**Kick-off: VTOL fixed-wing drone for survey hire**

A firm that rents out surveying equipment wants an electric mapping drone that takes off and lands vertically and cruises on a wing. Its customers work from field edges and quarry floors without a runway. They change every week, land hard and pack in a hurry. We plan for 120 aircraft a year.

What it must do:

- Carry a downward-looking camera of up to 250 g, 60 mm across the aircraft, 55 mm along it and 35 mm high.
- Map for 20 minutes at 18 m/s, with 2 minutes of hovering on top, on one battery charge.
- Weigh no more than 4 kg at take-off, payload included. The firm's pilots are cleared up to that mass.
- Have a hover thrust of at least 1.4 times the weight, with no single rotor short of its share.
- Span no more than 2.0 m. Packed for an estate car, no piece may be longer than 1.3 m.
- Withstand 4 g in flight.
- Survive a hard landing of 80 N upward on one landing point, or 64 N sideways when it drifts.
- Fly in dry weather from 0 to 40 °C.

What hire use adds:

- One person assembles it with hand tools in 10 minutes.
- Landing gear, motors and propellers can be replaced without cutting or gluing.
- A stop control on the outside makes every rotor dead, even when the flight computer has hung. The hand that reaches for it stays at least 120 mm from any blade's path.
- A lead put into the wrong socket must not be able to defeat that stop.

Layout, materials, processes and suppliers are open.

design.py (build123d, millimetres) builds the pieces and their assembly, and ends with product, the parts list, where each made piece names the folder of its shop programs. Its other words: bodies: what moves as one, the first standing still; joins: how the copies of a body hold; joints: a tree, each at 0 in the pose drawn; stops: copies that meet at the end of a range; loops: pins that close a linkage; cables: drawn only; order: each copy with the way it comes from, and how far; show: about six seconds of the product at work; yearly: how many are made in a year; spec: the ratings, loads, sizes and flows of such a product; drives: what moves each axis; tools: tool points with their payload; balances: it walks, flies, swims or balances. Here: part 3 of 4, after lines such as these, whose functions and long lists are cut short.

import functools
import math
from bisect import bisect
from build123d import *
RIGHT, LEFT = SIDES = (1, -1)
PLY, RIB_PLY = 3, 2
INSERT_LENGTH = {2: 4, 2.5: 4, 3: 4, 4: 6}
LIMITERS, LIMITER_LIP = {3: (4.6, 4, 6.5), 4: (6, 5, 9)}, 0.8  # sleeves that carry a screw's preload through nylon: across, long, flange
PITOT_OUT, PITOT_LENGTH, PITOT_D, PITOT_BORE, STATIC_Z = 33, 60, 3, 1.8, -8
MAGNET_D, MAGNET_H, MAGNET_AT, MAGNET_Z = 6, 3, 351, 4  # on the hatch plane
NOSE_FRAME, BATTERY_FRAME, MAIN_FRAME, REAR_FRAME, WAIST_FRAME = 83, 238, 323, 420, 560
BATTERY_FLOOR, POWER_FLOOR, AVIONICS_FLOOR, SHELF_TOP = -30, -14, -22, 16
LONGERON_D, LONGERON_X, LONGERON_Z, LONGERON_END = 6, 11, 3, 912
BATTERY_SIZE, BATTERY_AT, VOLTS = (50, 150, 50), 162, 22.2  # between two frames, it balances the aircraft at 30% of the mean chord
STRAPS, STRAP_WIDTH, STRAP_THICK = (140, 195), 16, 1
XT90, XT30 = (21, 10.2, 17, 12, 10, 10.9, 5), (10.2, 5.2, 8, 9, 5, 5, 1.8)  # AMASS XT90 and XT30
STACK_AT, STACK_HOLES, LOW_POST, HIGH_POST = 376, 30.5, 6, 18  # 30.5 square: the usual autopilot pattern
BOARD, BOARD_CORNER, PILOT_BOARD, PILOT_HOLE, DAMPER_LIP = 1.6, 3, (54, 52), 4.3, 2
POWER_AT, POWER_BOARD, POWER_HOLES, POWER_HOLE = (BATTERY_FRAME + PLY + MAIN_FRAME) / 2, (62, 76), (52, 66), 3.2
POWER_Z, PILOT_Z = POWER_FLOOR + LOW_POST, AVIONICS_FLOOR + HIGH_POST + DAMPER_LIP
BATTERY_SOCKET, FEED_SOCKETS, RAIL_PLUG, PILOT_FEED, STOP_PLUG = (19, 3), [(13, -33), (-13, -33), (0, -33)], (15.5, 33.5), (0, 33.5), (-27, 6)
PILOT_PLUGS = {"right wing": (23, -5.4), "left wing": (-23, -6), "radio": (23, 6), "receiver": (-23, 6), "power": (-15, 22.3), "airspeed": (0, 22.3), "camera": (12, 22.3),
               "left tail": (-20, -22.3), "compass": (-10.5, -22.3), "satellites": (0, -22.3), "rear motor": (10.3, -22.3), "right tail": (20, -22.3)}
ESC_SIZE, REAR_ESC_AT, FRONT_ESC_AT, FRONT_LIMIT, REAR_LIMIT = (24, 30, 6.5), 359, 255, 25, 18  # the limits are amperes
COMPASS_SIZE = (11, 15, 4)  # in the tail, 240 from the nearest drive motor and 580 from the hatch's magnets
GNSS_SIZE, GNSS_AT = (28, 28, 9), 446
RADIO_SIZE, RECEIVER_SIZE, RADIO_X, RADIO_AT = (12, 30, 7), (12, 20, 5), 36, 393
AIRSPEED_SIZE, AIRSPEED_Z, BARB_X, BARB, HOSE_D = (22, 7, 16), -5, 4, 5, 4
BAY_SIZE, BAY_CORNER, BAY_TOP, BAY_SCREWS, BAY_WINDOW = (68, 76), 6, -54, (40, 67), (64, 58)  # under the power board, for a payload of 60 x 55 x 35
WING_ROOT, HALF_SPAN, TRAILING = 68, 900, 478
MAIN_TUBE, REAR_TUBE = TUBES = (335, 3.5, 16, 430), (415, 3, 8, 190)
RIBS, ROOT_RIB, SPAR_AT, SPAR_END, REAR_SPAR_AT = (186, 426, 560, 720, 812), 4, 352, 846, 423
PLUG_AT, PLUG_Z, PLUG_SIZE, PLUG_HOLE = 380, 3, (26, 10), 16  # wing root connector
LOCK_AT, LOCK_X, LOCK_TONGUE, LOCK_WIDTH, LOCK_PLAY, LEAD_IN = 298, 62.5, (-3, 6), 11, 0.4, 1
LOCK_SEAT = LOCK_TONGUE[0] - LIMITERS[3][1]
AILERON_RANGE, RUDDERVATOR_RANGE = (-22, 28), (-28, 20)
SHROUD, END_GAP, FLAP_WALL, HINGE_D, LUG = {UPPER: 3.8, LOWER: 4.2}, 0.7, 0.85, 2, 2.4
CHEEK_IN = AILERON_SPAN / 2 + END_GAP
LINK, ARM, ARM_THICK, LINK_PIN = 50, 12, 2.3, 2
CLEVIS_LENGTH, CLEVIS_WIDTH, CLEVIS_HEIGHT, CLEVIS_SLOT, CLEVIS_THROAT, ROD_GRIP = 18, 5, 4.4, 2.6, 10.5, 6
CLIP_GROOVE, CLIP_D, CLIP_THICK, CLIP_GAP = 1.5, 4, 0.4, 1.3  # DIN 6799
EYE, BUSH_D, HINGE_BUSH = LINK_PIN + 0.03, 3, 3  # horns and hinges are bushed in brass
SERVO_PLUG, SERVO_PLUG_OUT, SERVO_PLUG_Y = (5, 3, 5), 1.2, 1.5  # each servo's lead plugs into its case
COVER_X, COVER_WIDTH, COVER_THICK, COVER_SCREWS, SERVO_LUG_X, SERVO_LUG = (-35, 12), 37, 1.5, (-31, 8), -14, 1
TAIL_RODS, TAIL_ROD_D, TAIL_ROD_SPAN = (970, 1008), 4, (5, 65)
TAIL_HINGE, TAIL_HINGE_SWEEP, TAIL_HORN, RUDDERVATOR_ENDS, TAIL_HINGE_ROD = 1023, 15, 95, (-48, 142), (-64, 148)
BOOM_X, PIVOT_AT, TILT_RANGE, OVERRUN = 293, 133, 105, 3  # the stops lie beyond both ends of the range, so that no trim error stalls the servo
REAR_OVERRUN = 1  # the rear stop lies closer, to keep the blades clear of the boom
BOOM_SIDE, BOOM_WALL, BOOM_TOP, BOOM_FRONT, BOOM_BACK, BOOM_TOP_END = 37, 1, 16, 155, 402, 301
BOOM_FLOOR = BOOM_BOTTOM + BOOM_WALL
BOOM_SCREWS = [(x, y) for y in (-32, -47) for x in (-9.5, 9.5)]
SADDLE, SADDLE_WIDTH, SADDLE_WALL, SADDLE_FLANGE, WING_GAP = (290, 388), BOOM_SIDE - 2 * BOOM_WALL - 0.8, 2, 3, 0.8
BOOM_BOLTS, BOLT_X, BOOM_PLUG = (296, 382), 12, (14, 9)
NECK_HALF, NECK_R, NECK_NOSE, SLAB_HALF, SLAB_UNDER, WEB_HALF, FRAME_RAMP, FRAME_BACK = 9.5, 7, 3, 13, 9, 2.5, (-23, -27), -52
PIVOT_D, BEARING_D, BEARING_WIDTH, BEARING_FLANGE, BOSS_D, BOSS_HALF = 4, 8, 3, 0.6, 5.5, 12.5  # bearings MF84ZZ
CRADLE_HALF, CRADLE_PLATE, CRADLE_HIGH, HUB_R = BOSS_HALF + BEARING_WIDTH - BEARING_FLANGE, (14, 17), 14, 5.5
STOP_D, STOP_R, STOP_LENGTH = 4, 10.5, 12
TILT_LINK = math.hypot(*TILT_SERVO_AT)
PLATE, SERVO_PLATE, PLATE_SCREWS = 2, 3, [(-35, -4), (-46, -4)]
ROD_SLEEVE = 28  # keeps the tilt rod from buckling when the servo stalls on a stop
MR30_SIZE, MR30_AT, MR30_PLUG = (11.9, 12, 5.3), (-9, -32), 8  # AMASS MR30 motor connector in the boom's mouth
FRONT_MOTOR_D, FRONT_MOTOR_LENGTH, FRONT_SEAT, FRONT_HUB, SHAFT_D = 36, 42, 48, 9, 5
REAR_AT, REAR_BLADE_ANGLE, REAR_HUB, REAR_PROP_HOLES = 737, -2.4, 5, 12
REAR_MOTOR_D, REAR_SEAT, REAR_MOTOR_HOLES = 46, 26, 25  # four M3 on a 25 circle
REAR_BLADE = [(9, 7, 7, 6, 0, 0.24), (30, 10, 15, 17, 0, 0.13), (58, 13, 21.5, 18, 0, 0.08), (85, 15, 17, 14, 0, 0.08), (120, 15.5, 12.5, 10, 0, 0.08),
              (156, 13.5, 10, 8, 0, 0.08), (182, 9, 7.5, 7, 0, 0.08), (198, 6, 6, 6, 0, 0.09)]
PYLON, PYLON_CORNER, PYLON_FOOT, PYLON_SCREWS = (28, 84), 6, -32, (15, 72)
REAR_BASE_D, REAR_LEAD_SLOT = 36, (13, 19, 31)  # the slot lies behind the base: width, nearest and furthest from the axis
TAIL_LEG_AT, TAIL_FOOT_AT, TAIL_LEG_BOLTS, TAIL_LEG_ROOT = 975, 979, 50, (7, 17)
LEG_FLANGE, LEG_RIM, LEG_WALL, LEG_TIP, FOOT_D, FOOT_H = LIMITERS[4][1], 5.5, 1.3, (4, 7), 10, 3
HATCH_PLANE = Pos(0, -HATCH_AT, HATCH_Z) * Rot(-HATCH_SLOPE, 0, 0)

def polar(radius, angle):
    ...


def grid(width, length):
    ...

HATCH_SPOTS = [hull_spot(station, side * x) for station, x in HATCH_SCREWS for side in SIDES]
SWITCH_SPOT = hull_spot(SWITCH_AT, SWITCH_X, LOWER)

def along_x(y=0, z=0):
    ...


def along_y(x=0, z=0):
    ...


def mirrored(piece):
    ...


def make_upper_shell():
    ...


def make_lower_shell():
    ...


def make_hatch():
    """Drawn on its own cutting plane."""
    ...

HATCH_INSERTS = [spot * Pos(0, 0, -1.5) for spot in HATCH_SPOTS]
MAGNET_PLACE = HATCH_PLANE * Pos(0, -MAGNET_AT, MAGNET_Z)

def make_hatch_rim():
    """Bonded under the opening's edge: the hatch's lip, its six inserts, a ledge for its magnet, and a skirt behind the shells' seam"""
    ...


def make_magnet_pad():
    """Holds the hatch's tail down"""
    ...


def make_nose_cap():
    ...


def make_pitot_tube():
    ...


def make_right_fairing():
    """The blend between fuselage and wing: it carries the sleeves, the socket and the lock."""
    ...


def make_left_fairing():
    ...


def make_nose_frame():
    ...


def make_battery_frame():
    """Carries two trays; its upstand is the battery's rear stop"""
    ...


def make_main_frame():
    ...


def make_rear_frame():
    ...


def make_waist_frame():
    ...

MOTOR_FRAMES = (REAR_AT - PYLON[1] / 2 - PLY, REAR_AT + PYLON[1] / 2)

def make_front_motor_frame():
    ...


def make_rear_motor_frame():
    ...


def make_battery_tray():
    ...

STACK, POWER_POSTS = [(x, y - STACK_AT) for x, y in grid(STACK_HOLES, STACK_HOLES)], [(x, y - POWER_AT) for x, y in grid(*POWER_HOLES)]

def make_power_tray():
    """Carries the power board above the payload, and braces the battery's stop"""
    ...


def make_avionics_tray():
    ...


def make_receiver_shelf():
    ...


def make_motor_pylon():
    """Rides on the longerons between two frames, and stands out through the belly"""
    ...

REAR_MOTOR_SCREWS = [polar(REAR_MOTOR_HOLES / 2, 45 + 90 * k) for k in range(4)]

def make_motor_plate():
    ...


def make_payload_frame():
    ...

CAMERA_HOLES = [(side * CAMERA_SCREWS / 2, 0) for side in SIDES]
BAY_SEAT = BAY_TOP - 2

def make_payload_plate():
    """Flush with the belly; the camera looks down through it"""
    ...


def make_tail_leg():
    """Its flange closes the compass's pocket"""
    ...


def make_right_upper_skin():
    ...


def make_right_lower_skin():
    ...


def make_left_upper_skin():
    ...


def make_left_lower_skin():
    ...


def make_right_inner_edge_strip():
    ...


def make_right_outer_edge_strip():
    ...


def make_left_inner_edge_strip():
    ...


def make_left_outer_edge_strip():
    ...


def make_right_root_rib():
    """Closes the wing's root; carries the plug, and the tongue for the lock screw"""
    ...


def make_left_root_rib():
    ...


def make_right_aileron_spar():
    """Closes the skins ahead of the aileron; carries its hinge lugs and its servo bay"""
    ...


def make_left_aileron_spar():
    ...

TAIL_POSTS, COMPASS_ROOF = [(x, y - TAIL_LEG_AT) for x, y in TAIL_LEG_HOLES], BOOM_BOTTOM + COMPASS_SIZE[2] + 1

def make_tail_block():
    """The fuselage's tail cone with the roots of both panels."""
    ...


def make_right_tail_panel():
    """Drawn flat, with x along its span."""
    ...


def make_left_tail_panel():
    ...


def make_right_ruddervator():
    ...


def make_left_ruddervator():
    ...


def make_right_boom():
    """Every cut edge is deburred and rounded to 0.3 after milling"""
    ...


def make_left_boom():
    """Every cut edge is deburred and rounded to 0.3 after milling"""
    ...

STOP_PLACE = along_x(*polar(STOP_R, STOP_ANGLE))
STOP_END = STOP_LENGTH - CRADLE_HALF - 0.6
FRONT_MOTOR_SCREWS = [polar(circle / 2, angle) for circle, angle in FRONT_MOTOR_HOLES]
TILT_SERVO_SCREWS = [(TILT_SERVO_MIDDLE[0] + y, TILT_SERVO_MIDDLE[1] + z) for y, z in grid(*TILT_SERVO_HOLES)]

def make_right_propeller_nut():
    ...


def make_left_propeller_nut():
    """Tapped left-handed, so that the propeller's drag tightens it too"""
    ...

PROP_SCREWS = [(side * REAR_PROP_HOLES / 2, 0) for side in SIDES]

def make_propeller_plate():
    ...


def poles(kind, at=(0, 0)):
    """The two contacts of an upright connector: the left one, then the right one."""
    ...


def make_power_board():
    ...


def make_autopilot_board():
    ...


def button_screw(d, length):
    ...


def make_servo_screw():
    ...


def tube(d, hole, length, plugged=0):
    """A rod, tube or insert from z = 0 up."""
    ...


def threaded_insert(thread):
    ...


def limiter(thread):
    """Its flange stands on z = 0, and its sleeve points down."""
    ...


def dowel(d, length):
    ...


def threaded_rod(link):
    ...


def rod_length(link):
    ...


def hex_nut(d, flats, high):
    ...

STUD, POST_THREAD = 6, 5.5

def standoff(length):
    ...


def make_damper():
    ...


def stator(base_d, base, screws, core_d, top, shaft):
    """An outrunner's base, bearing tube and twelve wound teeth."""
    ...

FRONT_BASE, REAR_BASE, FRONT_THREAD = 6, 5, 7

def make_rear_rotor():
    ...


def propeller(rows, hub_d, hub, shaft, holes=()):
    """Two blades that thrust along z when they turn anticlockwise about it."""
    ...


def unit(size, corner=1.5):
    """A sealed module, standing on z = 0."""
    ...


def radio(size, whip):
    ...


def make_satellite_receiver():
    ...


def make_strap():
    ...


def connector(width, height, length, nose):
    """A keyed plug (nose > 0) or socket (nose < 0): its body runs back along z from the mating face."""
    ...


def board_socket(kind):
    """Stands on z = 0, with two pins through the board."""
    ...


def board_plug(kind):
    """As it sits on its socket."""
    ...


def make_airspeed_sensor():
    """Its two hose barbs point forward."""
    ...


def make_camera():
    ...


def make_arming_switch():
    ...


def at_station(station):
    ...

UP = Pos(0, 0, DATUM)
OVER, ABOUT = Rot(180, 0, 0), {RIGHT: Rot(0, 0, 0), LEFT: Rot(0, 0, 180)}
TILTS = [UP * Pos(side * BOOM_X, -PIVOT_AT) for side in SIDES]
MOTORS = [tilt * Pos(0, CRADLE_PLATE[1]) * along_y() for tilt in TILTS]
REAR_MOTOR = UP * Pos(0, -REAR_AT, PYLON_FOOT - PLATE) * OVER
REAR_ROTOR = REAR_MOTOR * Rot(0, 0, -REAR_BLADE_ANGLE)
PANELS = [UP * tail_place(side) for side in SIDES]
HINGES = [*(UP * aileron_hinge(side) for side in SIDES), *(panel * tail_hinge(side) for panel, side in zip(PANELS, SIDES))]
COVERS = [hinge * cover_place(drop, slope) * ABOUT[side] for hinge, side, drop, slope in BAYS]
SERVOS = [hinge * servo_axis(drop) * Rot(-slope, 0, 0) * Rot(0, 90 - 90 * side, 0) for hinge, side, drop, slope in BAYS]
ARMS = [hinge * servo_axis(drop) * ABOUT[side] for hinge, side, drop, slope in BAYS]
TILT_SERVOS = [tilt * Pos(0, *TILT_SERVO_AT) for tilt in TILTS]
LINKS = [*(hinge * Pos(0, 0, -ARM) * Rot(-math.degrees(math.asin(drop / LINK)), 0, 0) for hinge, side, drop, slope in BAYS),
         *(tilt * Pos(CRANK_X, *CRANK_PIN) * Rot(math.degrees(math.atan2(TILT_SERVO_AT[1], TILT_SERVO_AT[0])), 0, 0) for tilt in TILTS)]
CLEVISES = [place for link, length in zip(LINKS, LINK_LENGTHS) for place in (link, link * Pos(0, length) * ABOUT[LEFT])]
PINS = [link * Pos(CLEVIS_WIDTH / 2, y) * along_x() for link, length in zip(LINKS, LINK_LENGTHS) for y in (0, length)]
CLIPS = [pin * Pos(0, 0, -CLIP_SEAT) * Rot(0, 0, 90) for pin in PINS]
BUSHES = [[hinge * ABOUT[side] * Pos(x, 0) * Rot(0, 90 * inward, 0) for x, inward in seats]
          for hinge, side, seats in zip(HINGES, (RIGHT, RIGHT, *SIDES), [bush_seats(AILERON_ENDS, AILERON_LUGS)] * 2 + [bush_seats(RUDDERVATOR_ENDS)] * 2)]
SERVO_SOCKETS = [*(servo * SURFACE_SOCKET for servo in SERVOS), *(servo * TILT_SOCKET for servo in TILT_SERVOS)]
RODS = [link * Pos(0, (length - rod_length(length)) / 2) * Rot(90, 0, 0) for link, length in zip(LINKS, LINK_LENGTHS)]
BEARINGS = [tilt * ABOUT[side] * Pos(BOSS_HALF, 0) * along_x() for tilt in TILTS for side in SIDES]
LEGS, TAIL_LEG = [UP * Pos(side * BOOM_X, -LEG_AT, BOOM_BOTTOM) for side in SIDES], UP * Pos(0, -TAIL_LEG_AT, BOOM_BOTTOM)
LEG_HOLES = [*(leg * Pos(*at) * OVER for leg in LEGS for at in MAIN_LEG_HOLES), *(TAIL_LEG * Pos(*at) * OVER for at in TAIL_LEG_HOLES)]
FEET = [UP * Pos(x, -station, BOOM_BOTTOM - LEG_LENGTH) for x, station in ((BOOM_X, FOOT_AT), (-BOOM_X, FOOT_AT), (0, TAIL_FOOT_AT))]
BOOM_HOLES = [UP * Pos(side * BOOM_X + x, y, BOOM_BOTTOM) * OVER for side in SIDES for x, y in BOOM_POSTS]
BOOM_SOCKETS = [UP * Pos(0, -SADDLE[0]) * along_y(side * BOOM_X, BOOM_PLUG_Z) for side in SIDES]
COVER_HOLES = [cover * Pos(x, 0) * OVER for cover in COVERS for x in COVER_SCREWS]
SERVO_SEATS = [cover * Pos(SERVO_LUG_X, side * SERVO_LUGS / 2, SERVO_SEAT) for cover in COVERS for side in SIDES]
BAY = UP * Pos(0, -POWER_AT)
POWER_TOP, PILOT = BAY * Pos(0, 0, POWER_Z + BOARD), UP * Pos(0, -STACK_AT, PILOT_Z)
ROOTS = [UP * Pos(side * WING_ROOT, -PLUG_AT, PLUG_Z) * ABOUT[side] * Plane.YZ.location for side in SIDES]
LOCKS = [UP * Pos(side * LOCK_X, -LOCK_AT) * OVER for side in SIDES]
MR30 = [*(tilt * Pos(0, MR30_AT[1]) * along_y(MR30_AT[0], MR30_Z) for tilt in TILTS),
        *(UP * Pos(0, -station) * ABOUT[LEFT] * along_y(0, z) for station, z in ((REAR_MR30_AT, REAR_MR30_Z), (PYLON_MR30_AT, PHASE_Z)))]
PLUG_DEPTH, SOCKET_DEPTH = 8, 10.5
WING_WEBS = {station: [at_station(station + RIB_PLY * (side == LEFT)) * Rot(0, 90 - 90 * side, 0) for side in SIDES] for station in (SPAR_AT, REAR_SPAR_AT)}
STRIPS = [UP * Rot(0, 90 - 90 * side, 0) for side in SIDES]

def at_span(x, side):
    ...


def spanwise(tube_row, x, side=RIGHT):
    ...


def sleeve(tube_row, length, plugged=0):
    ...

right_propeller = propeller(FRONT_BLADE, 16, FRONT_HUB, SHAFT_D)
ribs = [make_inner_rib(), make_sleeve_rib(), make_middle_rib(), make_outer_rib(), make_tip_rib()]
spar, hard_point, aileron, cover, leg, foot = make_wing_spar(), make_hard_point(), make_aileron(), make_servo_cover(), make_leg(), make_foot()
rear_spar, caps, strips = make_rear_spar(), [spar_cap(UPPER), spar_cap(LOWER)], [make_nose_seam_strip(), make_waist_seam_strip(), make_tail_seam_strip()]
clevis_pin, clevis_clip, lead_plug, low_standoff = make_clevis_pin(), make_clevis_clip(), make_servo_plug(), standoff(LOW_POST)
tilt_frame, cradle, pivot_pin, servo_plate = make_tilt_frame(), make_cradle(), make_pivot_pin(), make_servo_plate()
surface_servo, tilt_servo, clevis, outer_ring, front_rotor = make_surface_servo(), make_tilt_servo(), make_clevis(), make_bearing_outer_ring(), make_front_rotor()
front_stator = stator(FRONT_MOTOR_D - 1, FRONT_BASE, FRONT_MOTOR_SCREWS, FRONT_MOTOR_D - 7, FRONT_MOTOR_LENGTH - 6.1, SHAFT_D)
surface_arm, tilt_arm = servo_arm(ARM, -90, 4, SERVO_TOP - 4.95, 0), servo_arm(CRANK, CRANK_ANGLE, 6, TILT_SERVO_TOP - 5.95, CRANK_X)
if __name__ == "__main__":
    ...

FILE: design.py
    servo_screw, nut, damper, strap, controller = make_servo_screw(), hex_nut(3, 5.5, 2.4), make_damper(), make_strap(), unit(ESC_SIZE)
    inserts = {thread: threaded_insert(thread) for thread in INSERT_LENGTH}

    assembly = Compound(children=[
        UP * make_lower_shell(),  # Lower shell-1
        UP * make_upper_shell(),  # Upper shell-1
        UP * HATCH_PLANE * make_hatch(),  # Hatch-1
        UP * HATCH_PLANE * make_hatch_rim(),  # Hatch rim-1
        UP * MAGNET_PLACE * make_magnet_pad(),  # Magnet pad-1
        *[UP * MAGNET_PLACE * Pos(0, 0, z) * tube(MAGNET_D, 0, MAGNET_H) for z in (-MAGNET_H - 0.1, 0.1)],  # Magnet
        *[UP * place * inserts[2.5] for place in HATCH_INSERTS],  # Hatch insert
        *[UP * spot * button_screw(2.5, 6) for spot in HATCH_SPOTS],  # Hatch screw
        UP * make_nose_cap(),  # Nose cap-1
        UP * Pos(0, PITOT_OUT) * along_y() * make_pitot_tube(),  # Pitot tube-1
        UP * make_right_fairing(),  # Right fairing-1
        UP * make_left_fairing(),  # Left fairing-1
        *[place * strips[0] for place in STRIPS],  # Nose seam strip
        *[place * strips[1] for place in STRIPS],  # Waist seam strip
        *[place * strips[2] for place in STRIPS],  # Tail seam strip
        at_station(NOSE_FRAME) * make_nose_frame(),  # Nose frame-1
        at_station(BATTERY_FRAME) * make_battery_frame(),  # Battery frame-1
        at_station(MAIN_FRAME) * make_main_frame(),  # Main frame-1
        at_station(REAR_FRAME) * make_rear_frame(),  # Rear frame-1
        at_station(WAIST_FRAME) * make_waist_frame(),  # Waist frame-1
        at_station(MOTOR_FRAMES[0]) * make_front_motor_frame(),  # Front motor frame-1
        at_station(MOTOR_FRAMES[1]) * make_rear_motor_frame(),  # Rear motor frame-1
        UP * Pos(0, 0, BATTERY_FLOOR - PLY) * make_battery_tray(),  # Battery tray-1
        UP * Pos(0, 0, POWER_FLOOR - RIB_PLY) * make_power_tray(),  # Power tray-1
        UP * Pos(0, 0, AVIONICS_FLOOR - RIB_PLY) * make_avionics_tray(),  # Avionics tray-1
        UP * Pos(0, 0, SHELF_TOP - RIB_PLY) * make_receiver_shelf(),  # Receiver shelf-1
        *[UP * Pos(0, -LONGERON_END) * along_y(side * LONGERON_X, LONGERON_Z) * tube(LONGERON_D, LONGERON_D - 1.5, LONGERON_END - REAR_FRAME) for side in SIDES],  # Longeron
        spanwise(MAIN_TUBE, 0.2 - WING_ROOT) * sleeve(MAIN_TUBE, 2 * WING_ROOT - 0.4),  # Main centre sleeve-1
        spanwise(REAR_TUBE, 0.2 - WING_ROOT) * sleeve(REAR_TUBE, 2 * WING_ROOT - 0.4),  # Rear centre sleeve-1
        spanwise(MAIN_TUBE, -MAIN_TUBE[3]) * tube(MAIN_TUBE[2], MAIN_TUBE[2] - 2, 2 * MAIN_TUBE[3]),  # Main wing tube-1
        spanwise(REAR_TUBE, -REAR_TUBE[3]) * tube(REAR_TUBE[2], REAR_TUBE[2] - 2, 2 * REAR_TUBE[3]),  # Rear wing tube-1
        *[root * Pos(0, 0, -0.2) * connector(*PLUG_SIZE, SOCKET_DEPTH, -7) for root in ROOTS],  # Wing socket
        *[lock * Pos(0, 0, -LOCK_SEAT) * limiter(3) for lock in LOCKS],  # Lock limiter
        *[lock * Pos(0, 0, LIMITER_LIP - LOCK_SEAT) * button_screw(3, 8) for lock in LOCKS],  # Lock screw

        UP * make_right_lower_skin(),  # Right lower skin-1
        UP * make_right_upper_skin(),  # Right upper skin-1
        UP * make_left_lower_skin(),  # Left lower skin-1
        UP * make_left_upper_skin(),  # Left upper skin-1
        UP * make_right_root_rib(),  # Right root rib-1
        UP * make_left_root_rib(),  # Left root rib-1
        *[lock * Pos(0, 0, -LOCK_TONGUE[0]) * inserts[3] for lock in LOCKS],  # Lock insert
        *[root * Rot(0, 180, 0) * connector(*PLUG_SIZE, PLUG_DEPTH, 7) for root in ROOTS],  # Wing plug
        *[place * spar for place in WING_WEBS[SPAR_AT]],  # Wing spar
        *[place * caps[0] for place in WING_WEBS[SPAR_AT]],  # Upper spar cap
        *[place * caps[1] for place in WING_WEBS[SPAR_AT]],  # Lower spar cap
        *[place * rear_spar for place in WING_WEBS[REAR_SPAR_AT]],  # Rear spar
        UP * make_right_inner_edge_strip(),  # Right inner edge strip-1
        UP * make_right_outer_edge_strip(),  # Right outer edge strip-1
        UP * make_left_inner_edge_strip(),  # Left inner edge strip-1
        UP * make_left_outer_edge_strip(),  # Left outer edge strip-1
        *[at_span(RIBS[0], side) * ribs[0] for side in SIDES],  # Inner rib
        *[at_span(RIBS[1], side) * ribs[1] for side in SIDES],  # Sleeve rib
        *[at_span(RIBS[2], side) * ribs[2] for side in SIDES],  # Middle rib
        *[at_span(RIBS[3], side) * ribs[3] for side in SIDES],  # Outer rib
        *[at_span(RIBS[4], side) * ribs[4] for side in SIDES],  # Tip rib
        *[UP * Pos(side * BOOM_X, 0) * hard_point for side in SIDES],  # Hard point
        *[hole * Pos(0, 0, -BOOM_WALL) * inserts[3] for hole in BOOM_HOLES],  # Boom insert
        *[place * connector(*BOOM_PLUG, SOCKET_DEPTH, -7) for place in BOOM_SOCKETS],  # Boom socket
        *[spanwise(MAIN_TUBE, WING_ROOT, side) * sleeve(MAIN_TUBE, MAIN_TUBE[3] - WING_ROOT + 2, 1.5) for side in SIDES],  # Main wing sleeve

        *[spanwise(REAR_TUBE, WING_ROOT, side) * sleeve(REAR_TUBE, REAR_TUBE[3] - WING_ROOT + 2, 1.5) for side in SIDES],  # Rear wing sleeve
        UP * make_right_aileron_spar(),  # Right aileron spar-1
        UP * make_left_aileron_spar(),  # Left aileron spar-1
        *[hinge * aileron for hinge in HINGES[:2]],  # Aileron
        *[hinge * Pos(-CHEEK_IN - LUG, 0) * along_x() * tube(HINGE_D, 0, 2 * (CHEEK_IN + LUG)) for hinge in HINGES[:2]],  # Aileron hinge rod

        UP * make_tail_block(),  # Tail block-1
        PANELS[0] * make_right_tail_panel(),  # Right tail panel-1
        PANELS[1] * make_left_tail_panel(),  # Left tail panel-1
        *[panel * Pos(side * TAIL_ROD_SPAN[0], -at) * Rot(0, side * 90, 0) * tube(TAIL_ROD_D, 0, TAIL_ROD_SPAN[1] - TAIL_ROD_SPAN[0]) for panel, side in zip(PANELS, SIDES) for at in TAIL_RODS],  # Tail rod
        HINGES[2] * make_right_ruddervator(),  # Right ruddervator-1
        HINGES[3] * make_left_ruddervator(),  # Left ruddervator-1
        *[hinge * ABOUT[side] * Pos(TAIL_HINGE_ROD[0], 0) * along_x() * tube(HINGE_D, 0, TAIL_HINGE_ROD[1] - TAIL_HINGE_ROD[0]) for hinge, side in zip(HINGES[2:], SIDES)],  # Tail hinge rod
        *[place * tube(BUSH_D, EYE, HINGE_BUSH) for places in BUSHES for place in places],  # Hinge bush

        *[place * cover for place in COVERS],  # Servo cover
        *[hole * inserts[2.5] for hole in COVER_HOLES],  # Cover insert
        *[hole * Pos(0, 0, COVER_THICK) * button_screw(2.5, 5) for hole in COVER_HOLES],  # Cover screw
        *[place * surface_servo for place in SERVOS],  # Surface servo
        *[place * surface_arm for place in ARMS],  # Surface servo arm
        *[place * lead_plug for place in SERVO_SOCKETS],  # Servo plug
        *[seat * inserts[2] for seat in SERVO_SEATS],  # Servo insert
        *[seat * Pos(0, 0, SERVO_LUG) * servo_screw for seat in SERVO_SEATS],  # Servo screw
        *[place * threaded_rod(LINK) for place in RODS[:4]],  # Push rod
        *[link * Pos(-ARM_THICK / 2, 0) * along_x() * tube(BUSH_D, EYE, ARM_THICK) for link in LINKS[:4]],  # Horn bush
        *[place * threaded_rod(TILT_LINK) for place in RODS[4:]],  # Tilt rod
        *[link * Pos(0, (TILT_LINK - ROD_SLEEVE) / 2) * along_y() * tube(3, LINK_PIN + 0.05, ROD_SLEEVE) for link in LINKS[4:]],  # Rod sleeve
        *[place * clevis for place in CLEVISES],  # Clevis
        *[place * Pos(0, CLEVIS_LENGTH) * along_y() * hex_nut(LINK_PIN, 4, 1.6) for place in CLEVISES],  # Clevis nut
        *[place * clevis_pin for place in PINS],  # Clevis pin
        *[place * clevis_clip for place in CLIPS],  # Clevis clip

        TILTS[0] * make_right_boom(),  # Right boom-1
        TILTS[1] * make_left_boom(),  # Left boom-1
        *[hole * button_screw(3, 6) for hole in BOOM_HOLES],  # Boom bolt
        *[place * Rot(0, 180, 0) * connector(*BOOM_PLUG, PLUG_DEPTH, 7) for place in BOOM_SOCKETS],  # Boom plug
        *[tilt * tilt_frame for tilt in TILTS],  # Tilt frame
        *[tilt * Pos(*at, BOOM_TOP) * button_screw(2.5, 6) for tilt in TILTS for at in BOOM_SCREWS],  # Boom screw
        *[tilt * Pos(STOP_END - STOP_LENGTH, 0) * STOP_PLACE * dowel(STOP_D, STOP_LENGTH) for tilt in TILTS],  # Stop pin
        *[tilt * cradle for tilt in TILTS],  # Cradle
        *[place * outer_ring for place in BEARINGS],  # Bearing outer ring
        *[place * tube(BOSS_D + 0.1, PIVOT_D, BEARING_WIDTH) for place in BEARINGS],  # Bearing inner ring
        *[tilt * Pos(-BOSS_HALF - BEARING_WIDTH, 0) * along_x() * pivot_pin for tilt in TILTS],  # Pivot pin
        *[tilt * Pos(BOSS_HALF + BEARING_WIDTH, 0) * along_x() * button_screw(2.5, 6) for tilt in TILTS],  # Pivot screw
        *[tilt * Plane.YZ.offset(WEB_HALF).location * servo_plate for tilt in TILTS],  # Servo plate
        *[tilt * Pos(WEB_HALF + SERVO_PLATE, 0) * along_x(*at) * button_screw(3, 8) for tilt in TILTS for at in PLATE_SCREWS],  # Plate screw
        *[place * tilt_servo for place in TILT_SERVOS],  # Tilt servo
        *[place * tilt_arm for place in TILT_SERVOS],  # Tilt servo arm
        *[tilt * along_x(*at) * OVER * button_screw(3, 6) for tilt in TILTS for at in TILT_SERVO_SCREWS],  # Tilt servo screw
        MOTORS[0] * front_stator,  # Front stator-1
        MOTORS[0] * front_rotor,  # Front rotor-1
        MOTORS[1] * front_stator,  # Left front stator-1
        MOTORS[1] * front_rotor,  # Left front rotor-1
        *[motor * Pos(*at, CRADLE_PLATE[0] - CRADLE_PLATE[1]) * OVER * button_screw(3, 8) for motor in MOTORS for at in FRONT_MOTOR_SCREWS],  # Front motor screw
        MOTORS[0] * Pos(0, 0, FRONT_SEAT + FRONT_HUB / 2) * right_propeller,  # Right propeller-1
        MOTORS[1] * Pos(0, 0, FRONT_SEAT + FRONT_HUB / 2) * mirrored(right_propeller),  # Left propeller-1
        MOTORS[0] * Pos(0, 0, FRONT_SEAT + FRONT_HUB) * make_right_propeller_nut(),  # Right propeller nut-1
        MOTORS[1] * Pos(0, 0, FRONT_SEAT + FRONT_HUB) * make_left_propeller_nut(),  # Left propeller nut-1
        *[UP * place * controller for place in (*(Pos(side * BOOM_X, -FRONT_ESC_AT, BOOM_FLOOR) for side in SIDES), Pos(0, -REAR_ESC_AT, AVIONICS_FLOOR))],  # Speed controller
        *[place * connector(MR30_SIZE[0], MR30_SIZE[2], MR30_SIZE[1], -5) for place in MR30],  # Motor socket
        *[place * Rot(0, 180, 0) * connector(MR30_SIZE[0], MR30_SIZE[2], MR30_PLUG, 5) for place in MR30],  # Motor plug

        UP * Pos(0, -REAR_AT) * make_motor_pylon(),  # Motor pylon-1
        *[REAR_MOTOR * Pos(*at, -PLATE) * inserts[3] for at in grid(*PYLON_SCREWS)],  # Pylon insert
        REAR_MOTOR * OVER * make_motor_plate(),  # Motor plate-1
        *[REAR_MOTOR * Pos(*at) * button_screw(3, 6) for at in grid(*PYLON_SCREWS)],  # Pylon screw
        REAR_MOTOR * stator(REAR_BASE_D, REAR_BASE, REAR_MOTOR_SCREWS, REAR_MOTOR_D - 6, REAR_SEAT - 7.1, 4),  # Rear stator-1
        REAR_ROTOR * make_rear_rotor(),  # Rear rotor-1
        *[REAR_MOTOR * Pos(*at, -PLATE) * OVER * button_screw(3, 6) for at in REAR_MOTOR_SCREWS],  # Rear motor screw
        REAR_ROTOR * Pos(0, 0, REAR_SEAT + REAR_HUB / 2) * OVER * propeller(REAR_BLADE, 26, REAR_HUB, 4, PROP_SCREWS),  # Rear propeller-1
        REAR_ROTOR * Pos(0, 0, REAR_SEAT + REAR_HUB) * make_propeller_plate(),  # Propeller plate-1
        *[REAR_ROTOR * Pos(*at, REAR_SEAT + REAR_HUB + PLATE) * button_screw(3, 12) for at in PROP_SCREWS],  # Propeller screw

        *[place * leg for place in LEGS],  # Leg
        TAIL_LEG * make_tail_leg(),  # Tail leg-1
        *[place * foot for place in FEET],  # Foot
        *[hole * Pos(0, 0, -BOOM_WALL * (k < 8)) * inserts[4] for k, hole in enumerate(LEG_HOLES)],  # Leg insert
        *[hole * Pos(0, 0, LEG_FLANGE) * limiter(4) for hole in LEG_HOLES],  # Leg limiter
        *[hole * Pos(0, 0, LEG_FLANGE + LIMITER_LIP) * button_screw(4, 12) for hole in LEG_HOLES],  # Leg bolt

        UP * Pos(0, -BATTERY_AT, BATTERY_FLOOR) * unit(BATTERY_SIZE, 4),  # Battery-1
        *[UP * Pos(0, -at, BATTERY_FLOOR) * strap for at in STRAPS],  # Strap
        *[UP * Pos(*at, POWER_FLOOR) * low_standoff for at in POWER_POSTS],  # Low standoff
        *[UP * Pos(*at, AVIONICS_FLOOR) * standoff(HIGH_POST) for at in STACK],  # High standoff
        *[UP * Pos(*at, floor - RIB_PLY) * OVER * nut for posts, floor in ((POWER_POSTS, POWER_FLOOR), (STACK, AVIONICS_FLOOR)) for at in posts],  # Standoff nut
        BAY * Pos(0, 0, POWER_Z) * make_power_board(),  # Power board-1
        *[POWER_TOP * Pos(*at) * button_screw(3, 6) for at in grid(*POWER_HOLES)],  # Power board screw
        POWER_TOP * Pos(*BATTERY_SOCKET) * board_socket(XT90),  # Battery socket-1
        POWER_TOP * Pos(*BATTERY_SOCKET) * board_plug(XT90),  # Battery plug-1
        *[POWER_TOP * Pos(*at) * board_socket(XT30) for at in FEED_SOCKETS],  # Feed socket
        *[POWER_TOP * Pos(*at) * board_plug(XT30) for at in FEED_SOCKETS],  # Feed plug
        PILOT * make_autopilot_board(),  # Autopilot board-1
        *[UP * Pos(*at, PILOT_Z) * damper for at in STACK],  # Damper
        *[UP * Pos(*at, PILOT_Z + BOARD + DAMPER_LIP) * button_screw(3, 10) for at in STACK],  # Autopilot screw
        UP * Pos(0, -GNSS_AT, SHELF_TOP) * make_satellite_receiver(),  # Satellite receiver-1
        UP * Pos(0, -TAIL_LEG_AT, COMPASS_ROOF - COMPASS_SIZE[2]) * unit(COMPASS_SIZE, 1),  # Compass-1
        UP * Pos(RADIO_X, -RADIO_AT, AVIONICS_FLOOR) * radio(RADIO_SIZE, 80),  # Telemetry radio-1
        UP * Pos(-RADIO_X, -RADIO_AT, AVIONICS_FLOOR) * radio(RECEIVER_SIZE, 50),  # Control receiver-1
        UP * Pos(0, AIRSPEED_SIZE[1] / 2 - NOSE_FRAME, AIRSPEED_Z - AIRSPEED_SIZE[2] / 2) * make_airspeed_sensor(),  # Airspeed sensor-1
        UP * SWITCH_SPOT * make_arming_switch(),  # Arming switch-1
        BAY * make_payload_frame(),  # Payload frame-1
        *[BAY * Pos(*at, BAY_TOP) * OVER * inserts[2.5] for at in grid(*BAY_SCREWS)],  # Payload insert
        BAY * make_payload_plate(),  # Payload plate-1
        BAY * Pos(0, 0, BAY_TOP) * make_camera(),  # Camera-1
        *[BAY * Pos(*at, BAY_SEAT) * OVER * button_screw(2.5, 6) for at in grid(*BAY_SCREWS) + CAMERA_HOLES],  # Payload screw
    ])


# ---------------------------------------------------------------- the product

def point(place, x=0, y=0, z=0):
    return [round(v, 3) for v in (place * Pos(x, y, z)).position]


def way(place, x=0, y=0, z=0):
    return [round(v, 6) for v in (place * Pos(x, y, z)).position - place.position]


def copies(name, *numbers):
    return [f"{name}-{k}" for k in numbers]


def each(name, count, unit_number=0):
    """The copies of a piece that one unit has, where each unit has count of them."""
    return copies(name, *range(unit_number * count + 1, (unit_number + 1) * count + 1))


def made(material, finish, *names):
    return {name: {"folder": name.lower().replace(" ", "_"), "material": material, "finish": finish} for name in names}


def standard(size, *names, **more):
    return {name: {"bought": size, **more} for name in names}


def stainless(size, *names):
    return standard(size, *names, finish="stainless steel")


def bought(what, material, finish, grams, **more):
    return {"bought": what, "material": material, "finish": finish, "grams": grams, **more}


def thread(d, start, end, male=False):
    return {"male": male, "d": d, "pitch": {2: 0.4, 2.5: 0.45, 3: 0.5, 5: 0.8}[d], "from": list(start), "to": list(end)}


def post_threads(length):
    return [thread(3, (0, 0, 0), (0, 0, -STUD), True), thread(3, (0, 0, length), (0, 0, length - POST_THREAD))]


GREEN, GREY, BLUE, CARBON, BLACK, NATURAL = "#3f4b41 paint", "#666666 paint", "#3f8fcd paint", "#2a2a2c plastic", "black plastic", "#d8d8d2 plastic"
HANDS = ("Right", "Left")
RIB_NAMES = ("Inner rib", "Sleeve rib", "Middle rib", "Outer rib", "Tip rib")
STRIP_NAMES = ("Nose seam strip", "Waist seam strip", "Tail seam strip")
FRAME_NAMES = ("Nose frame", "Battery frame", "Main frame", "Rear frame", "Waist frame", "Front motor frame", "Rear motor frame")
FRONT_MOTOR, LEFT_MOTOR = (f"brushless outrunner motor 2820, 550 rpm/V, 22.2 V, 28 A, 620 W, {hand}-hand M5 shaft" for hand in ("right", "left"))
STATOR_THREADS = [thread(3, (*at, 0), (*at, FRONT_BASE)) for at in FRONT_MOTOR_SCREWS]
SHAFT_THREAD = thread(SHAFT_D, (0, 0, FRONT_SEAT + FRONT_HUB + FRONT_THREAD), (0, 0, FRONT_SEAT + FRONT_HUB - 3), True)
STATORS, ROTORS = ("Front stator-1", "Left front stator-1"), ("Front rotor-1", "Left front rotor-1")
REAR_LIFT_MOTOR = "brushless outrunner motor 4010, 370 rpm/V, 22.2 V, 18 A, 400 W"
TILT_SERVO = "low-profile metal-geared servo 40 x 20 x 26, 6 V, 3 A, 1.9 N m stall, 25-tooth spline with arm, plug-in lead"
SURFACE_SERVO = "metal-geared wing servo 23.5 x 8 x 21, 6 V, 0.8 A, 0.5 N m stall, with arm, plug-in lead"
BEARING = "flanged shielded ball bearing MF84ZZ 4 x 8 x 3"

PIECES = {
    **made("ASA", GREEN, "Lower shell", "Upper shell", "Hatch", *(f"{hand} {half} skin" for hand in HANDS for half in ("lower", "upper"))),
    **made("PA12", GREEN, "Nose cap", "Tail block", "Aileron", "Servo cover", "Payload plate", "Motor pylon", "Hatch rim",
           *(f"{hand} {name}" for hand in HANDS for name in ("fairing", "tail panel", "ruddervator", "aileron spar", "root rib"))),
    **made("PA12", "#38383a plastic", "Leg", "Tail leg"),
    **made("PA12", NATURAL, "Magnet pad", "Hard point", "Payload frame", *STRIP_NAMES, *(f"{hand} {part} edge strip" for hand in HANDS for part in ("inner", "outer"))),
    **made("plywood", "plywood", *FRAME_NAMES, *RIB_NAMES, "Wing spar", "Rear spar", "Battery tray", "Power tray", "Avionics tray", "Receiver shelf"),
    **made("aluminium 6063-T6", GREY, "Right boom", "Left boom"),
    **made("aluminium 6061-T6", "aluminium", "Tilt frame", "Cradle", "Servo plate", "Motor plate", "Propeller plate"),
    **made("aluminium 6061-T6", "#3f8fcd anodised aluminium", "Right propeller nut", "Left propeller nut"),
    **made("stainless steel 303", "stainless steel", "Pivot pin"),
    **made("stainless steel 304", "stainless steel", "Pitot tube"),
    **made("FR4", "green", "Power board", "Autopilot board"),
    **stainless("ISO7380 M2.5x5", "Cover screw"),
    **stainless("ISO7380 M2.5x6", "Hatch screw", "Boom screw", "Pivot screw", "Payload screw"),
    **stainless("ISO7380 M3x6", "Tilt servo screw", "Pylon screw", "Rear motor screw", "Boom bolt", "Power board screw"),
    **stainless("ISO7380 M3x8", "Plate screw", "Lock screw", "Front motor screw"),
    **stainless("ISO7380 M3x10", "Autopilot screw"),
    **stainless("ISO7380 M3x12", "Propeller screw"),
    **stainless("ISO7380 M4x12", "Leg bolt"),
    **stainless("ISO7045 M2x5", "Servo screw"),
    **stainless("ISO4032 M2", "Clevis nut"),
    **stainless("ISO4032 M3", "Standoff nut"),
    **stainless(f"DIN6799 {CLIP_GROOVE}", "Clevis clip"),
    **stainless(f"ISO2338 {STOP_D}x{STOP_LENGTH}", "Stop pin"),
    **stainless(f"ROD M2x{rod_length(LINK)}", "Push rod"),
    **stainless(f"ROD M2x{rod_length(TILT_LINK)}", "Tilt rod"),
    **standard("INSERT M2x4", "Servo insert"),
    **standard("INSERT M2.5x4", "Hatch insert", "Cover insert", "Payload insert"),
    **standard("INSERT M3x4", "Lock insert", "Pylon insert", "Boom insert"),
    **standard("INSERT M4x6", "Leg insert"),
    **standard(f"MAGNET {MAGNET_D}x{MAGNET_H}", "Magnet"),
    **standard(f"FOOT {FOOT_D}x{FOOT_H}", "Foot"),
    "Main wing tube": bought("roll-wrapped carbon fibre tube 16 x 14, 860 long", "carbon fibre", CARBON, 62),
    "Rear wing tube": bought("roll-wrapped carbon fibre tube 8 x 6, 380 long", "carbon fibre", CARBON, 13),
    "Longeron": bought("carbon fibre tube 6 x 4.5, 492 long", "carbon fibre", CARBON, 9.4),
    **dict.fromkeys(("Upper spar cap", "Lower spar cap"), bought("pultruded carbon fibre strip 6 x 1, 600 long", "carbon fibre", CARBON, 5.6)),
    "Horn bush": bought("brass plain bush 2 x 3, 2.3 long", "brass", "brass", 0.07),
    "Hinge bush": bought("brass plain bush 2 x 3, 3 long", "brass", "brass", 0.1),
    "Lock limiter": bought("flanged compression limiter for M3, 4 long", "brass", "brass", 0.4),
    "Leg limiter": bought("flanged compression limiter for M4, 5 long", "brass", "brass", 0.8),
    "Rod sleeve": bought("carbon fibre tube 3 x 2, 28 long", "carbon fibre", CARBON, 0.2),
    "Tail rod": bought("carbon fibre rod 4, 60 long", "carbon fibre", CARBON, 1.2),
    "Aileron hinge rod": bought("carbon fibre rod 2, 326 long", "carbon fibre", CARBON, 1.6),
    "Tail hinge rod": bought("carbon fibre rod 2, 212 long", "carbon fibre", CARBON, 1),
    "Main centre sleeve": bought("glass fibre sleeve for a 16 mm wing tube, 136 long", "glass fibre", "#b9bd8e plastic", 7),
    "Rear centre sleeve": bought("glass fibre sleeve for an 8 mm wing tube, 136 long", "glass fibre", "#b9bd8e plastic", 3.6),
    "Main wing sleeve": bought("glass fibre sleeve for a 16 mm wing tube, 364 long, one end closed", "glass fibre", "#b9bd8e plastic", 19),
    "Rear wing sleeve": bought("glass fibre sleeve for an 8 mm wing tube, 124 long, one end closed", "glass fibre", "#b9bd8e plastic", 3.5),
    "Front stator": bought(FRONT_MOTOR, "aluminium", BLUE, 68, threads=STATOR_THREADS),
    "Front rotor": bought(FRONT_MOTOR, "steel", BLUE, 47, threads=[SHAFT_THREAD]),
    "Left front stator": bought(LEFT_MOTOR, "aluminium", BLUE, 68, threads=STATOR_THREADS),
    "Left front rotor": bought(LEFT_MOTOR, "steel", BLUE, 47, threads=[SHAFT_THREAD | {"left": True}]),
    "Rear stator": bought(REAR_LIFT_MOTOR, "aluminium", "black paint", 68, threads=[thread(3, (*at, 0), (*at, REAR_BASE)) for at in REAR_MOTOR_SCREWS]),
    "Rear rotor": bought(REAR_LIFT_MOTOR, "steel", "black paint", 44, threads=[thread(3, (*at, REAR_SEAT), (*at, REAR_SEAT - 6.5)) for at in PROP_SCREWS]),
    "Right propeller": bought("propeller 10 x 6 inch, right-hand, carbon-filled nylon", "PA6-GF30", "#444446 plastic", 13),
    "Left propeller": bought("propeller 10 x 6 inch, left-hand, carbon-filled nylon", "PA6-GF30", "#444446 plastic", 13),
    "Rear propeller": bought("carbon fibre propeller 15.5 x 5.3 inch, two holes 12 apart", "carbon fibre", "#626262 plastic", 22),
    "Tilt servo": bought(TILT_SERVO, "aluminium", BLACK, 46),
    "Tilt servo arm": bought(TILT_SERVO, "steel", "aluminium", 4),
    "Surface servo": bought(SURFACE_SERVO, "aluminium", "#9a1f2b paint", 9.5),
    "Surface servo arm": bought(SURFACE_SERVO, "steel", BLACK, 1),
    "Bearing outer ring": bought(BEARING, "steel", "steel", 0.45),
    "Bearing inner ring": bought(BEARING, "steel", "steel", 0.2),
    "Clevis": bought("aluminium clevis M2, for a 2 mm pin", "aluminium", "aluminium", 0.6, threads=[thread(LINK_PIN, (0, CLEVIS_LENGTH, 0), (0, CLEVIS_THROAT, 0))]),
    "Clevis pin": bought("headed clevis pin 2 x 6, grooved for a clip", "stainless steel", "stainless steel", 0.2),
    "Speed controller": bought("brushless speed controller 40 A, 6 cells, 25 V, with brake and settable current limit", "FR4", BLACK, 16),
    "Battery": bought("lithium battery pack 6S 22.2 V 5000 mAh 30C, with 80 A fuse, protection board and thermistor", "cells", "#23252b plastic", 700),
    "Strap": bought("hook-and-loop strap 16 x 300", "fabric", "black fabric", 3, flexible=True),
    "Battery socket": bought("XT90 upright board connector, male, 90 A", "PA6", "#e8b820 plastic", 7),
    "Battery plug": bought("XT90-S anti-spark cable connector, female, 90 A", "PA6", "#e8b820 plastic", 8),
    "Feed socket": bought("XT30UPB upright board connector, female, 30 A", "PA6", "#e8b820 plastic", 1),
    "Feed plug": bought("XT30U cable connector, male, 30 A", "PA6", "#e8b820 plastic", 1),
    "Boom socket": bought("floating blind-mate socket, 2 power contacts 30 A and 5 signal contacts", "PA6", BLACK, 2.5),
    "Boom plug": bought("blind-mate plug, 2 power contacts 30 A and 5 signal contacts", "PA6", BLACK, 2.5),
    "Servo plug": bought("keyed three-pin plug of a servo's lead, 3 A", "PA6", NATURAL, 0.1),
    "Motor socket": bought("MR30 motor connector, three contacts, female, 30 A", "PA6", "#e8b820 plastic", 1),
    "Motor plug": bought("MR30 motor connector, three contacts, male, 30 A", "PA6", "#e8b820 plastic", 1),
    "Wing socket": bought("wing connector socket, 2 power contacts 30 A and 9 signal contacts", "PA6", BLACK, 5),
    "Wing plug": bought("wing connector plug, 2 power contacts 30 A and 9 signal contacts", "PA6", BLACK, 5),
    "Low standoff": bought("hexagon standoff M3 x 6, male and female", "aluminium", "aluminium", 0.4, threads=post_threads(LOW_POST)),
    "High standoff": bought("hexagon standoff M3 x 18, male and female", "aluminium", "aluminium", 1, threads=post_threads(HIGH_POST)),
    "Damper": bought("silicone damper grommet M3", "silicone", "#3b78c8 rubber", 0.15),
    "Satellite receiver": bought("GNSS receiver with patch antenna, 5 V 0.05 A", "FR4", "#c9a48a plastic", 14),
    "Compass": bought("three-axis compass module IST8310, 5 V 0.01 A", "FR4", "#1f5c35 plastic", 1),
    "Telemetry radio": bought("telemetry radio 868 MHz with wire antenna, 5 V 0.2 A", "FR4", "#1f5c35 plastic", 7),
    "Control receiver": bought("control receiver 2.4 GHz with wire antenna, 5 V 0.1 A", "FR4", "#1f5c35 plastic", 3),
    "Airspeed sensor": bought("differential pressure airspeed sensor MS4525DO, 5 V 0.01 A", "FR4", BLACK, 4),
    "Arming switch": bought("latching push button 12 mm, 36 V 2 A, with 24 V lamp", "PA6", "red plastic", 4),
    "Camera": bought("mapping camera 36 x 36 with fixed lens, 5 V 0.5 A", "aluminium", "black paint", 85, threads=[thread(2.5, (*at, 0), (*at, 5)) for at in CAMERA_HOLES]),
}

# The six servo drives, in the order of LINKS: joint, the piece that it moves, its hinge, range, servo, the servo's axis
SERVO_DRIVES = [
    *((f"{hand.lower()} aileron", f"Aileron-{k + 1}", HINGES[k], AILERON_RANGE, f"Surface servo{{}}-{k + 1}", ARMS[k]) for k, hand in enumerate(HANDS)),
    *((f"{hand.lower()} ruddervator", f"{hand} ruddervator-1", HINGES[k + 2], RUDDERVATOR_RANGE, f"Surface servo{{}}-{k + 3}", ARMS[k + 2]) for k, hand in enumerate(HANDS)),
    *((f"{hand.lower()} tilt", f"Cradle-{k + 1}", TILTS[k], (0, TILT_RANGE), f"Tilt servo{{}}-{k + 1}", TILT_SERVOS[k]) for k, hand in enumerate(HANDS)),
]
# A servo's arm and link swing only as far as the loop lets them, so their hinges have no range of their own.
# Servos are sold by stall torque, here the peak; rated is what they give for some seconds, and flight asks a third of it at most
ROD_NAMES, CLEVIS_PIECES = each("Push rod", 4) + each("Tilt rod", 2), ("Clevis", "Clevis nut", "Clevis pin", "Clevis clip")
BUSH_NAMES = [each("Hinge bush", 4, 0), each("Hinge bush", 4, 1), each("Hinge bush", 2, 4), each("Hinge bush", 2, 5)]
BODIES, JOINTS, LOOPS, DRIVES, STOPS = {"frame": ["Lower shell-1"]}, [], [], [], []
for k, (name, mover, hinge, limits, servo, output) in enumerate(SERVO_DRIVES):
    axis, tilting = way(hinge, 1), k >= 4
    BODIES |= {name: [mover] if tilting else [mover, f"Horn bush-{k + 1}", *BUSH_NAMES[k]], f"{name} arm": [servo.format(" arm")], f"{name} link": [ROD_NAMES[k], *(copy for piece in CLEVIS_PIECES for copy in each(piece, 2, k))]}
    JOINTS += [{"name": name, "type": "hinge", "on": "frame", "moves": name, "at": point(hinge), "axis": axis, "range": list(limits)},
               {"name": f"{name} servo", "type": "hinge", "on": "frame", "moves": f"{name} arm", "at": point(output), "axis": axis},
               {"name": f"{name} link", "type": "hinge", "on": f"{name} arm", "moves": f"{name} link", "at": point(CLEVISES[2 * k + 1]), "axis": axis}]
    LOOPS.append({"between": [f"{name} link", name], "at": point(CLEVISES[2 * k]), "axis": axis})
    DRIVES.append({"joint": name, "by": [servo.format(""), servo.format(" arm")], "brake": False, **({"rated": 1.5, "peak": 1.9, "speed": 300} if tilting else {"rated": 0.4, "peak": 0.5, "speed": 500})})
for k, hand in enumerate(HANDS):
    tilt, rotor = f"{hand.lower()} tilt", f"{hand.lower()} rotor"
    BODIES[tilt] += [STATORS[k], *each("Bearing outer ring", 2, k), *each("Front motor screw", 4, k)]
    BODIES[f"{tilt} link"].append(f"Rod sleeve-{k + 1}")
    BODIES[rotor] = [ROTORS[k], f"{hand} propeller-1", f"{hand} propeller nut-1"]
    JOINTS.append({"name": rotor, "type": "hinge", "on": tilt, "moves": rotor, "at": point(MOTORS[k], z=FRONT_SEAT), "axis": [0, SIDES[k], 0]})
    DRIVES.append({"joint": rotor, "by": [STATORS[k], ROTORS[k]], "rated": 0.32, "peak": 0.42, "speed": 66000, "brake": False})
    STOPS += [{"joint": tilt, "at": at, "between": [f"Cradle-{k + 1}", f"Stop pin-{k + 1}"]} for at in (-OVERRUN, TILT_RANGE + REAR_OVERRUN)]
BODIES["rear rotor"] = ["Rear rotor-1", "Rear propeller-1", "Propeller plate-1", *each("Propeller screw", 2)]
JOINTS.append({"name": "rear rotor", "type": "hinge", "on": "frame", "moves": "rear rotor", "at": point(REAR_MOTOR, z=REAR_SEAT), "axis": [0, 0, 1]})
DRIVES.append({"joint": "rear rotor", "by": ["Rear stator-1", "Rear rotor-1"], "rated": 0.36, "peak": 0.45, "speed": 36000, "brake": False})


def joined(how, these, those):
    return [[a, b, how] for a in these for b in those]


def paired(how, these, those):
    return [[a, b, how] for a, b in zip(these, those)]


def one(*names):
    return [f"{name}-1" for name in names]


# Every metal thread is set with thread locker, except the propeller nuts and the hatch and payload screws; the lock screws have a nylon locking patch.
# The sleeves stand in the shells' jig-drilled holes, and the fairings slide on over them.
SHELLS = one("Lower shell", "Upper shell")
JOINS = [
    [*SHELLS, "glue"],
    *joined("glue", one("Nose cap", "Tail block", "Right fairing", "Left fairing", *FRAME_NAMES[3:]), SHELLS),
    *joined("glue", one(*FRAME_NAMES[:3], "Payload frame", "Arming switch"), SHELLS[:1]),
    *paired("glue", one("Hatch rim", "Magnet pad", "Pitot tube", "Airspeed sensor", "Receiver shelf", "Satellite receiver"),
            one("Upper shell", "Hatch", "Nose cap", "Nose frame", "Rear frame", "Receiver shelf")),
    *paired("glue", each("Magnet", 2), one("Hatch rim", "Magnet pad")),
    *joined("glue", [copy for name in STRIP_NAMES for copy in each(name, 2)], SHELLS),
    ["Hatch rim-1", "Lower shell-1", "glue"],
    ["Compass-1", "Tail block-1", "glue"],
    *paired("glue", copies("Motor socket", 3, 4), one("Avionics tray", "Motor pylon")),
    *joined("glue", one("Battery tray"), one(*FRAME_NAMES[:2])),
    *joined("glue", one("Power tray"), one(*FRAME_NAMES[1:3])),
    *joined("glue", one("Avionics tray"), one(*FRAME_NAMES[2:5], "Telemetry radio", "Control receiver") + ["Speed controller-3"]),
    *joined("glue", each("Longeron", 2), one(*FRAME_NAMES[3:], "Motor pylon", "Tail block")),
    *joined("glue", one("Motor pylon"), one(*FRAME_NAMES[5:])),
    *joined("glue", one("Main centre sleeve", "Rear centre sleeve"), one("Right fairing", "Left fairing") + SHELLS),
    *joined("glue", each("Tail rod", 4), one("Tail block")),
    *paired("glue", each("Horn bush", 4), [drive[1] for drive in SERVO_DRIVES]),
    *(join for bushes, drive in zip(BUSH_NAMES, SERVO_DRIVES) for join in joined("glue", bushes, [drive[1]])),
    *paired("glue", each("Foot", 3), each("Leg", 2) + one("Tail leg")),
    *joined("glue", each("Leg limiter", 2, 4), one("Tail leg")),
    *joined("press", each("Hatch insert", 6), one("Hatch rim")),
    *joined("press", each("Pylon insert", 4), one("Motor pylon")),
    *joined("press", each("Payload insert", 4), one("Payload frame")),
    *joined("press", each("Leg insert", 2, 4), one("Tail block")),
    *paired("snap", each("Clevis clip", 12), each("Clevis pin", 12)),
    *joined("solder", one("Battery socket") + each("Feed socket", 3), one("Power board")),
    *paired("press", one("Battery plug") + each("Feed plug", 3) + each("Motor plug", 4), one("Battery socket") + each("Feed socket", 3) + each("Motor socket", 4)),
    *paired("press", each("Servo plug", 6), [drive[4].format("") for drive in SERVO_DRIVES]),
    *joined("tie", each("Strap", 2), one("Battery", "Battery tray")),
    *paired("press", each("Servo insert", 8), [f"Servo cover-{k // 2 + 1}" for k in range(8)]),
]

for k, hand in enumerate(HANDS):
    n, skins = k + 1, one(f"{hand} lower skin", f"{hand} upper skin")
    root, aileron_spar, panel = one(f"{hand} root rib", f"{hand} aileron spar", f"{hand} tail panel")
    formers, edges = [f"{name}-{n}" for name in (*RIB_NAMES, "Hard point")], one(f"{hand} inner edge strip", f"{hand} outer edge strip")
    spar_caps = [f"Lower spar cap-{n}", f"Upper spar cap-{n}"]
    JOINS += [
        [*skins, "glue"],
        *joined("glue", [root, aileron_spar, f"Wing spar-{n}", f"Rear spar-{n}", *formers, *edges], skins),
        *paired("glue", spar_caps, skins),
        *joined("glue", spar_caps, [f"Wing spar-{n}", formers[-1]]),
        *joined("glue", [f"Wing spar-{n}"], [root, *formers[:-1]]),
        *joined("glue", [f"Rear spar-{n}"], [root, *formers[:2], aileron_spar]),
        *joined("glue", [f"Main wing sleeve-{n}"], [root, formers[0], formers[1], formers[-1]]),
        *joined("glue", [f"Rear wing sleeve-{n}"], [root, formers[0]]),
        *joined("glue", [panel], ["Tail block-1", f"Tail hinge rod-{n}", *each("Tail rod", 2, k)]),
        *paired("glue", [f"{name}-{n}" for name in ("Wing plug", "Wing socket", "Aileron hinge rod", "Speed controller")], [root, f"{hand} fairing-1", aileron_spar, f"{hand} boom-1"]),
        [f"Rod sleeve-{n}", f"Tilt rod-{n}", "glue"],
        *joined("glue", [f"Motor socket-{n}", f"Boom plug-{n}"], one(f"{hand} boom")),
        *paired("glue", [f"Boom socket-{n}", f"Lock limiter-{n}"], [formers[-1], f"{hand} fairing-1"]),
        *joined("glue", each("Leg limiter", 4, k), [f"Leg-{n}"]),
        [f"Lock insert-{n}", root, "press"],
        [f"Stop pin-{n}", f"Tilt frame-{n}", "press"],
        *joined("press", each("Leg insert", 4, k) + each("Boom insert", 4, k), formers[-1:]),
        *joined("press", each("Cover insert", 2, k), [aileron_spar]),
        *joined("press", each("Cover insert", 2, k + 2), [panel]),
        *joined("press", each("Bearing outer ring", 2, k), [f"Cradle-{n}"]),
    ]

# Supply rails
#   Battery, 22.2 V, fused at 80 A: 26 A in hover, 57 A at full throttle, 71 A with all three controllers at their limits; XT90 plug (the hard isolation), then the shunt
#   Motor rail, 68 A at most, from the battery through Q1 to Q3 of the power board: three XT30 sockets, one for each speed controller
#   Tilt rails, 6 V 4 A each, from U4 and U1 of the power board: the right and the left tilt servo, through the wing and boom connectors
#   Surface rail, 6 V 4 A, from U3: aileron servos through the wing connectors, tail servos through the autopilot's plugs
#   Logic rail, 5 V 2 A, from U2: autopilot (3.3 V on board), satellite receiver, compass, radios, airspeed sensor, camera
# Loads
#   Front motors: three phases from the controller in each boom; 19 A and 19 N at 11,000 rpm, which is full throttle, and limited to 25 A on a full pack; outputs 1 and 4
#   Rear motor: three phases from the controller under the autopilot; 15 A at full throttle, limited to 18 A, braked in cruise; output 7
#   Tilt servos: outputs 2 and 5. Aileron servos: 3 and 6. Tail servos: 8 and 9. Each has its own position sensor
#   Stop button: latched in, it holds the gates of Q1 to Q3 down; out, or with its lead broken, the motor rail is dead whatever the autopilot does.
#     Its lamp burns from the motor rail, and the autopilot reads that rail and sends no throttle until it is armed by radio. Hatch and propellers are fitted with the lamp out
# Each loom is soldered and crimped on the bench. A wing's is laid in its frame before the skins close, and the tail's in the keel;
# the wing sockets' tails pass in through the fairings. Every unit and board then plugs in.
# The autopilot's leads end in JST GH housings: eight ways for the right wing and nine for the left, three for the right tail servo and five for the left,
#   six for the rear controller, four for the 5 V units; ways to spare stay empty, and left and right can't be swapped
# The stop button's lead alone has seven ways (three stay empty), so that no other lead can bridge the button
BATTERY_WIRE, MOTOR_WIRE, SERVO_CORE, SIGNAL_CORE = 5, 3, 1.2, 0.9  # 10, 16, 24 and 26 AWG
RED, DARK, SIGNAL = "red rubber", "black rubber", "#d9822b rubber"


def course(corners, radius, place):
    """Points and directions along straight runs between corners, bent round each of them."""
    corners = [Vector(point(c) if isinstance(c, Location) else point(place, *c)) for c in corners]
    runs = [(b - a).normalized() for a, b in zip(corners, corners[1:])]
    stops = [(corners[0], runs[0])]
    for corner, before, after in zip(corners[1:], runs, runs[1:]):
        back = max(radius * math.tan(math.radians(before.get_angle(after)) / 2), 2)
        stops += [(corner - before * back, before), (corner + after * back, after)]
    stops.append((corners[-1], runs[-1]))
    return [stops[0], *(stop for stop, ahead in zip(stops[1:], stops[2:]) if (ahead[0] - stop[0]).dot(stop[1]) > 0.8), stops[-1]]


def cable(d, finish, stops, last="frame"):
    return {"d": d, "finish": finish, "through": [["frame" if k < len(stops) - 2 else last, [round(v, 2) for v in at], [round(v, 3) for v in run]] for k, (at, run) in enumerate(stops)]}


def wire(d, finish, *corners, place=UP, last="frame"):
    """A single wire or a hose; its end may lie on another body."""
    return cable(d, finish, course(corners, 3.2 * d, place), last)


def lead(cores, d, *corners):
    """Cores laid together in a ring: supply, return, and the signals."""
    stops = course(corners, 4.8, UP)
    aside = [stops[0][1].cross(Vector(1, 2, 3)).normalized()]
    for (_, before), (_, after) in zip(stops, stops[1:]):
        aside.append(aside[-1] - (before + after) * (aside[-1].dot(after) / (1 + before.dot(after))))
    ring = [polar(d / 2 / math.sin(math.pi / cores), 360 * k / cores) for k in range(cores)]
    return [cable(d, (RED, DARK, SIGNAL)[min(k, 2)], [(at + (out * u + run.cross(out) * v), run) for (at, run), out in zip(stops, aside)]) for k, (u, v) in enumerate(ring)]


def pad(at, high, side=RIGHT):
    """Up out of one of the power board's plugs."""
    x, y = side * at[0], at[1] - POWER_AT
    return (x, y, POWER_Z + BOARD), (x, y, high)


def pole(kind, at, k, high):
    """Up out of a contact of an upright plug."""
    x, y = poles(kind, at)[k]
    return (x, y - POWER_AT, POWER_Z + BOARD + kind[2] + kind[3]), (x, y - POWER_AT, high)


def from_servo(k, out):
    """Out of a servo's plug."""
    return [SERVO_SOCKETS[k] * Pos(0, 0, SERVO_PLUG_OUT + z) for z in (0, out)]


def plug(name, high=15):
    """Up out of one of the autopilot's plugs."""
    x, y = PILOT_PLUGS[name]
    return (x, y - STACK_AT, PILOT_Z + BOARD), (x, y - STACK_AT, high)


def sided(side, *corners):
    return [(side * x, y, z) for x, y, z in corners]


BATTERY_LEADS_AT, BATTERY_TOP = BATTERY_AT + BATTERY_SIZE[1] / 2 - 7, BATTERY_FLOOR + BATTERY_SIZE[2]
SOCKET_BACK, PLUG_BACK = WING_ROOT - 0.2 - SOCKET_DEPTH, WING_ROOT + PLUG_DEPTH
BOOM_SOCKET_BACK, BOOM_PLUG_BACK = -SADDLE[0] - SOCKET_DEPTH, PLUG_DEPTH - SADDLE[0]
ESC_HALF, ESC_TOP, PHASES = ESC_SIZE[1] / 2, AVIONICS_FLOOR + ESC_SIZE[2], (-3.1, 0, 3.1)
BARB_END, AIRSPEED_MIDDLE = AIRSPEED_SIZE[1] + BARB - NOSE_FRAME, AIRSPEED_SIZE[1] / 2 - NOSE_FRAME
COMPASS_Z, REAR_LEADS_Z = COMPASS_ROOF - COMPASS_SIZE[2] / 2, PYLON_FOOT - PLATE - REAR_BASE / 2
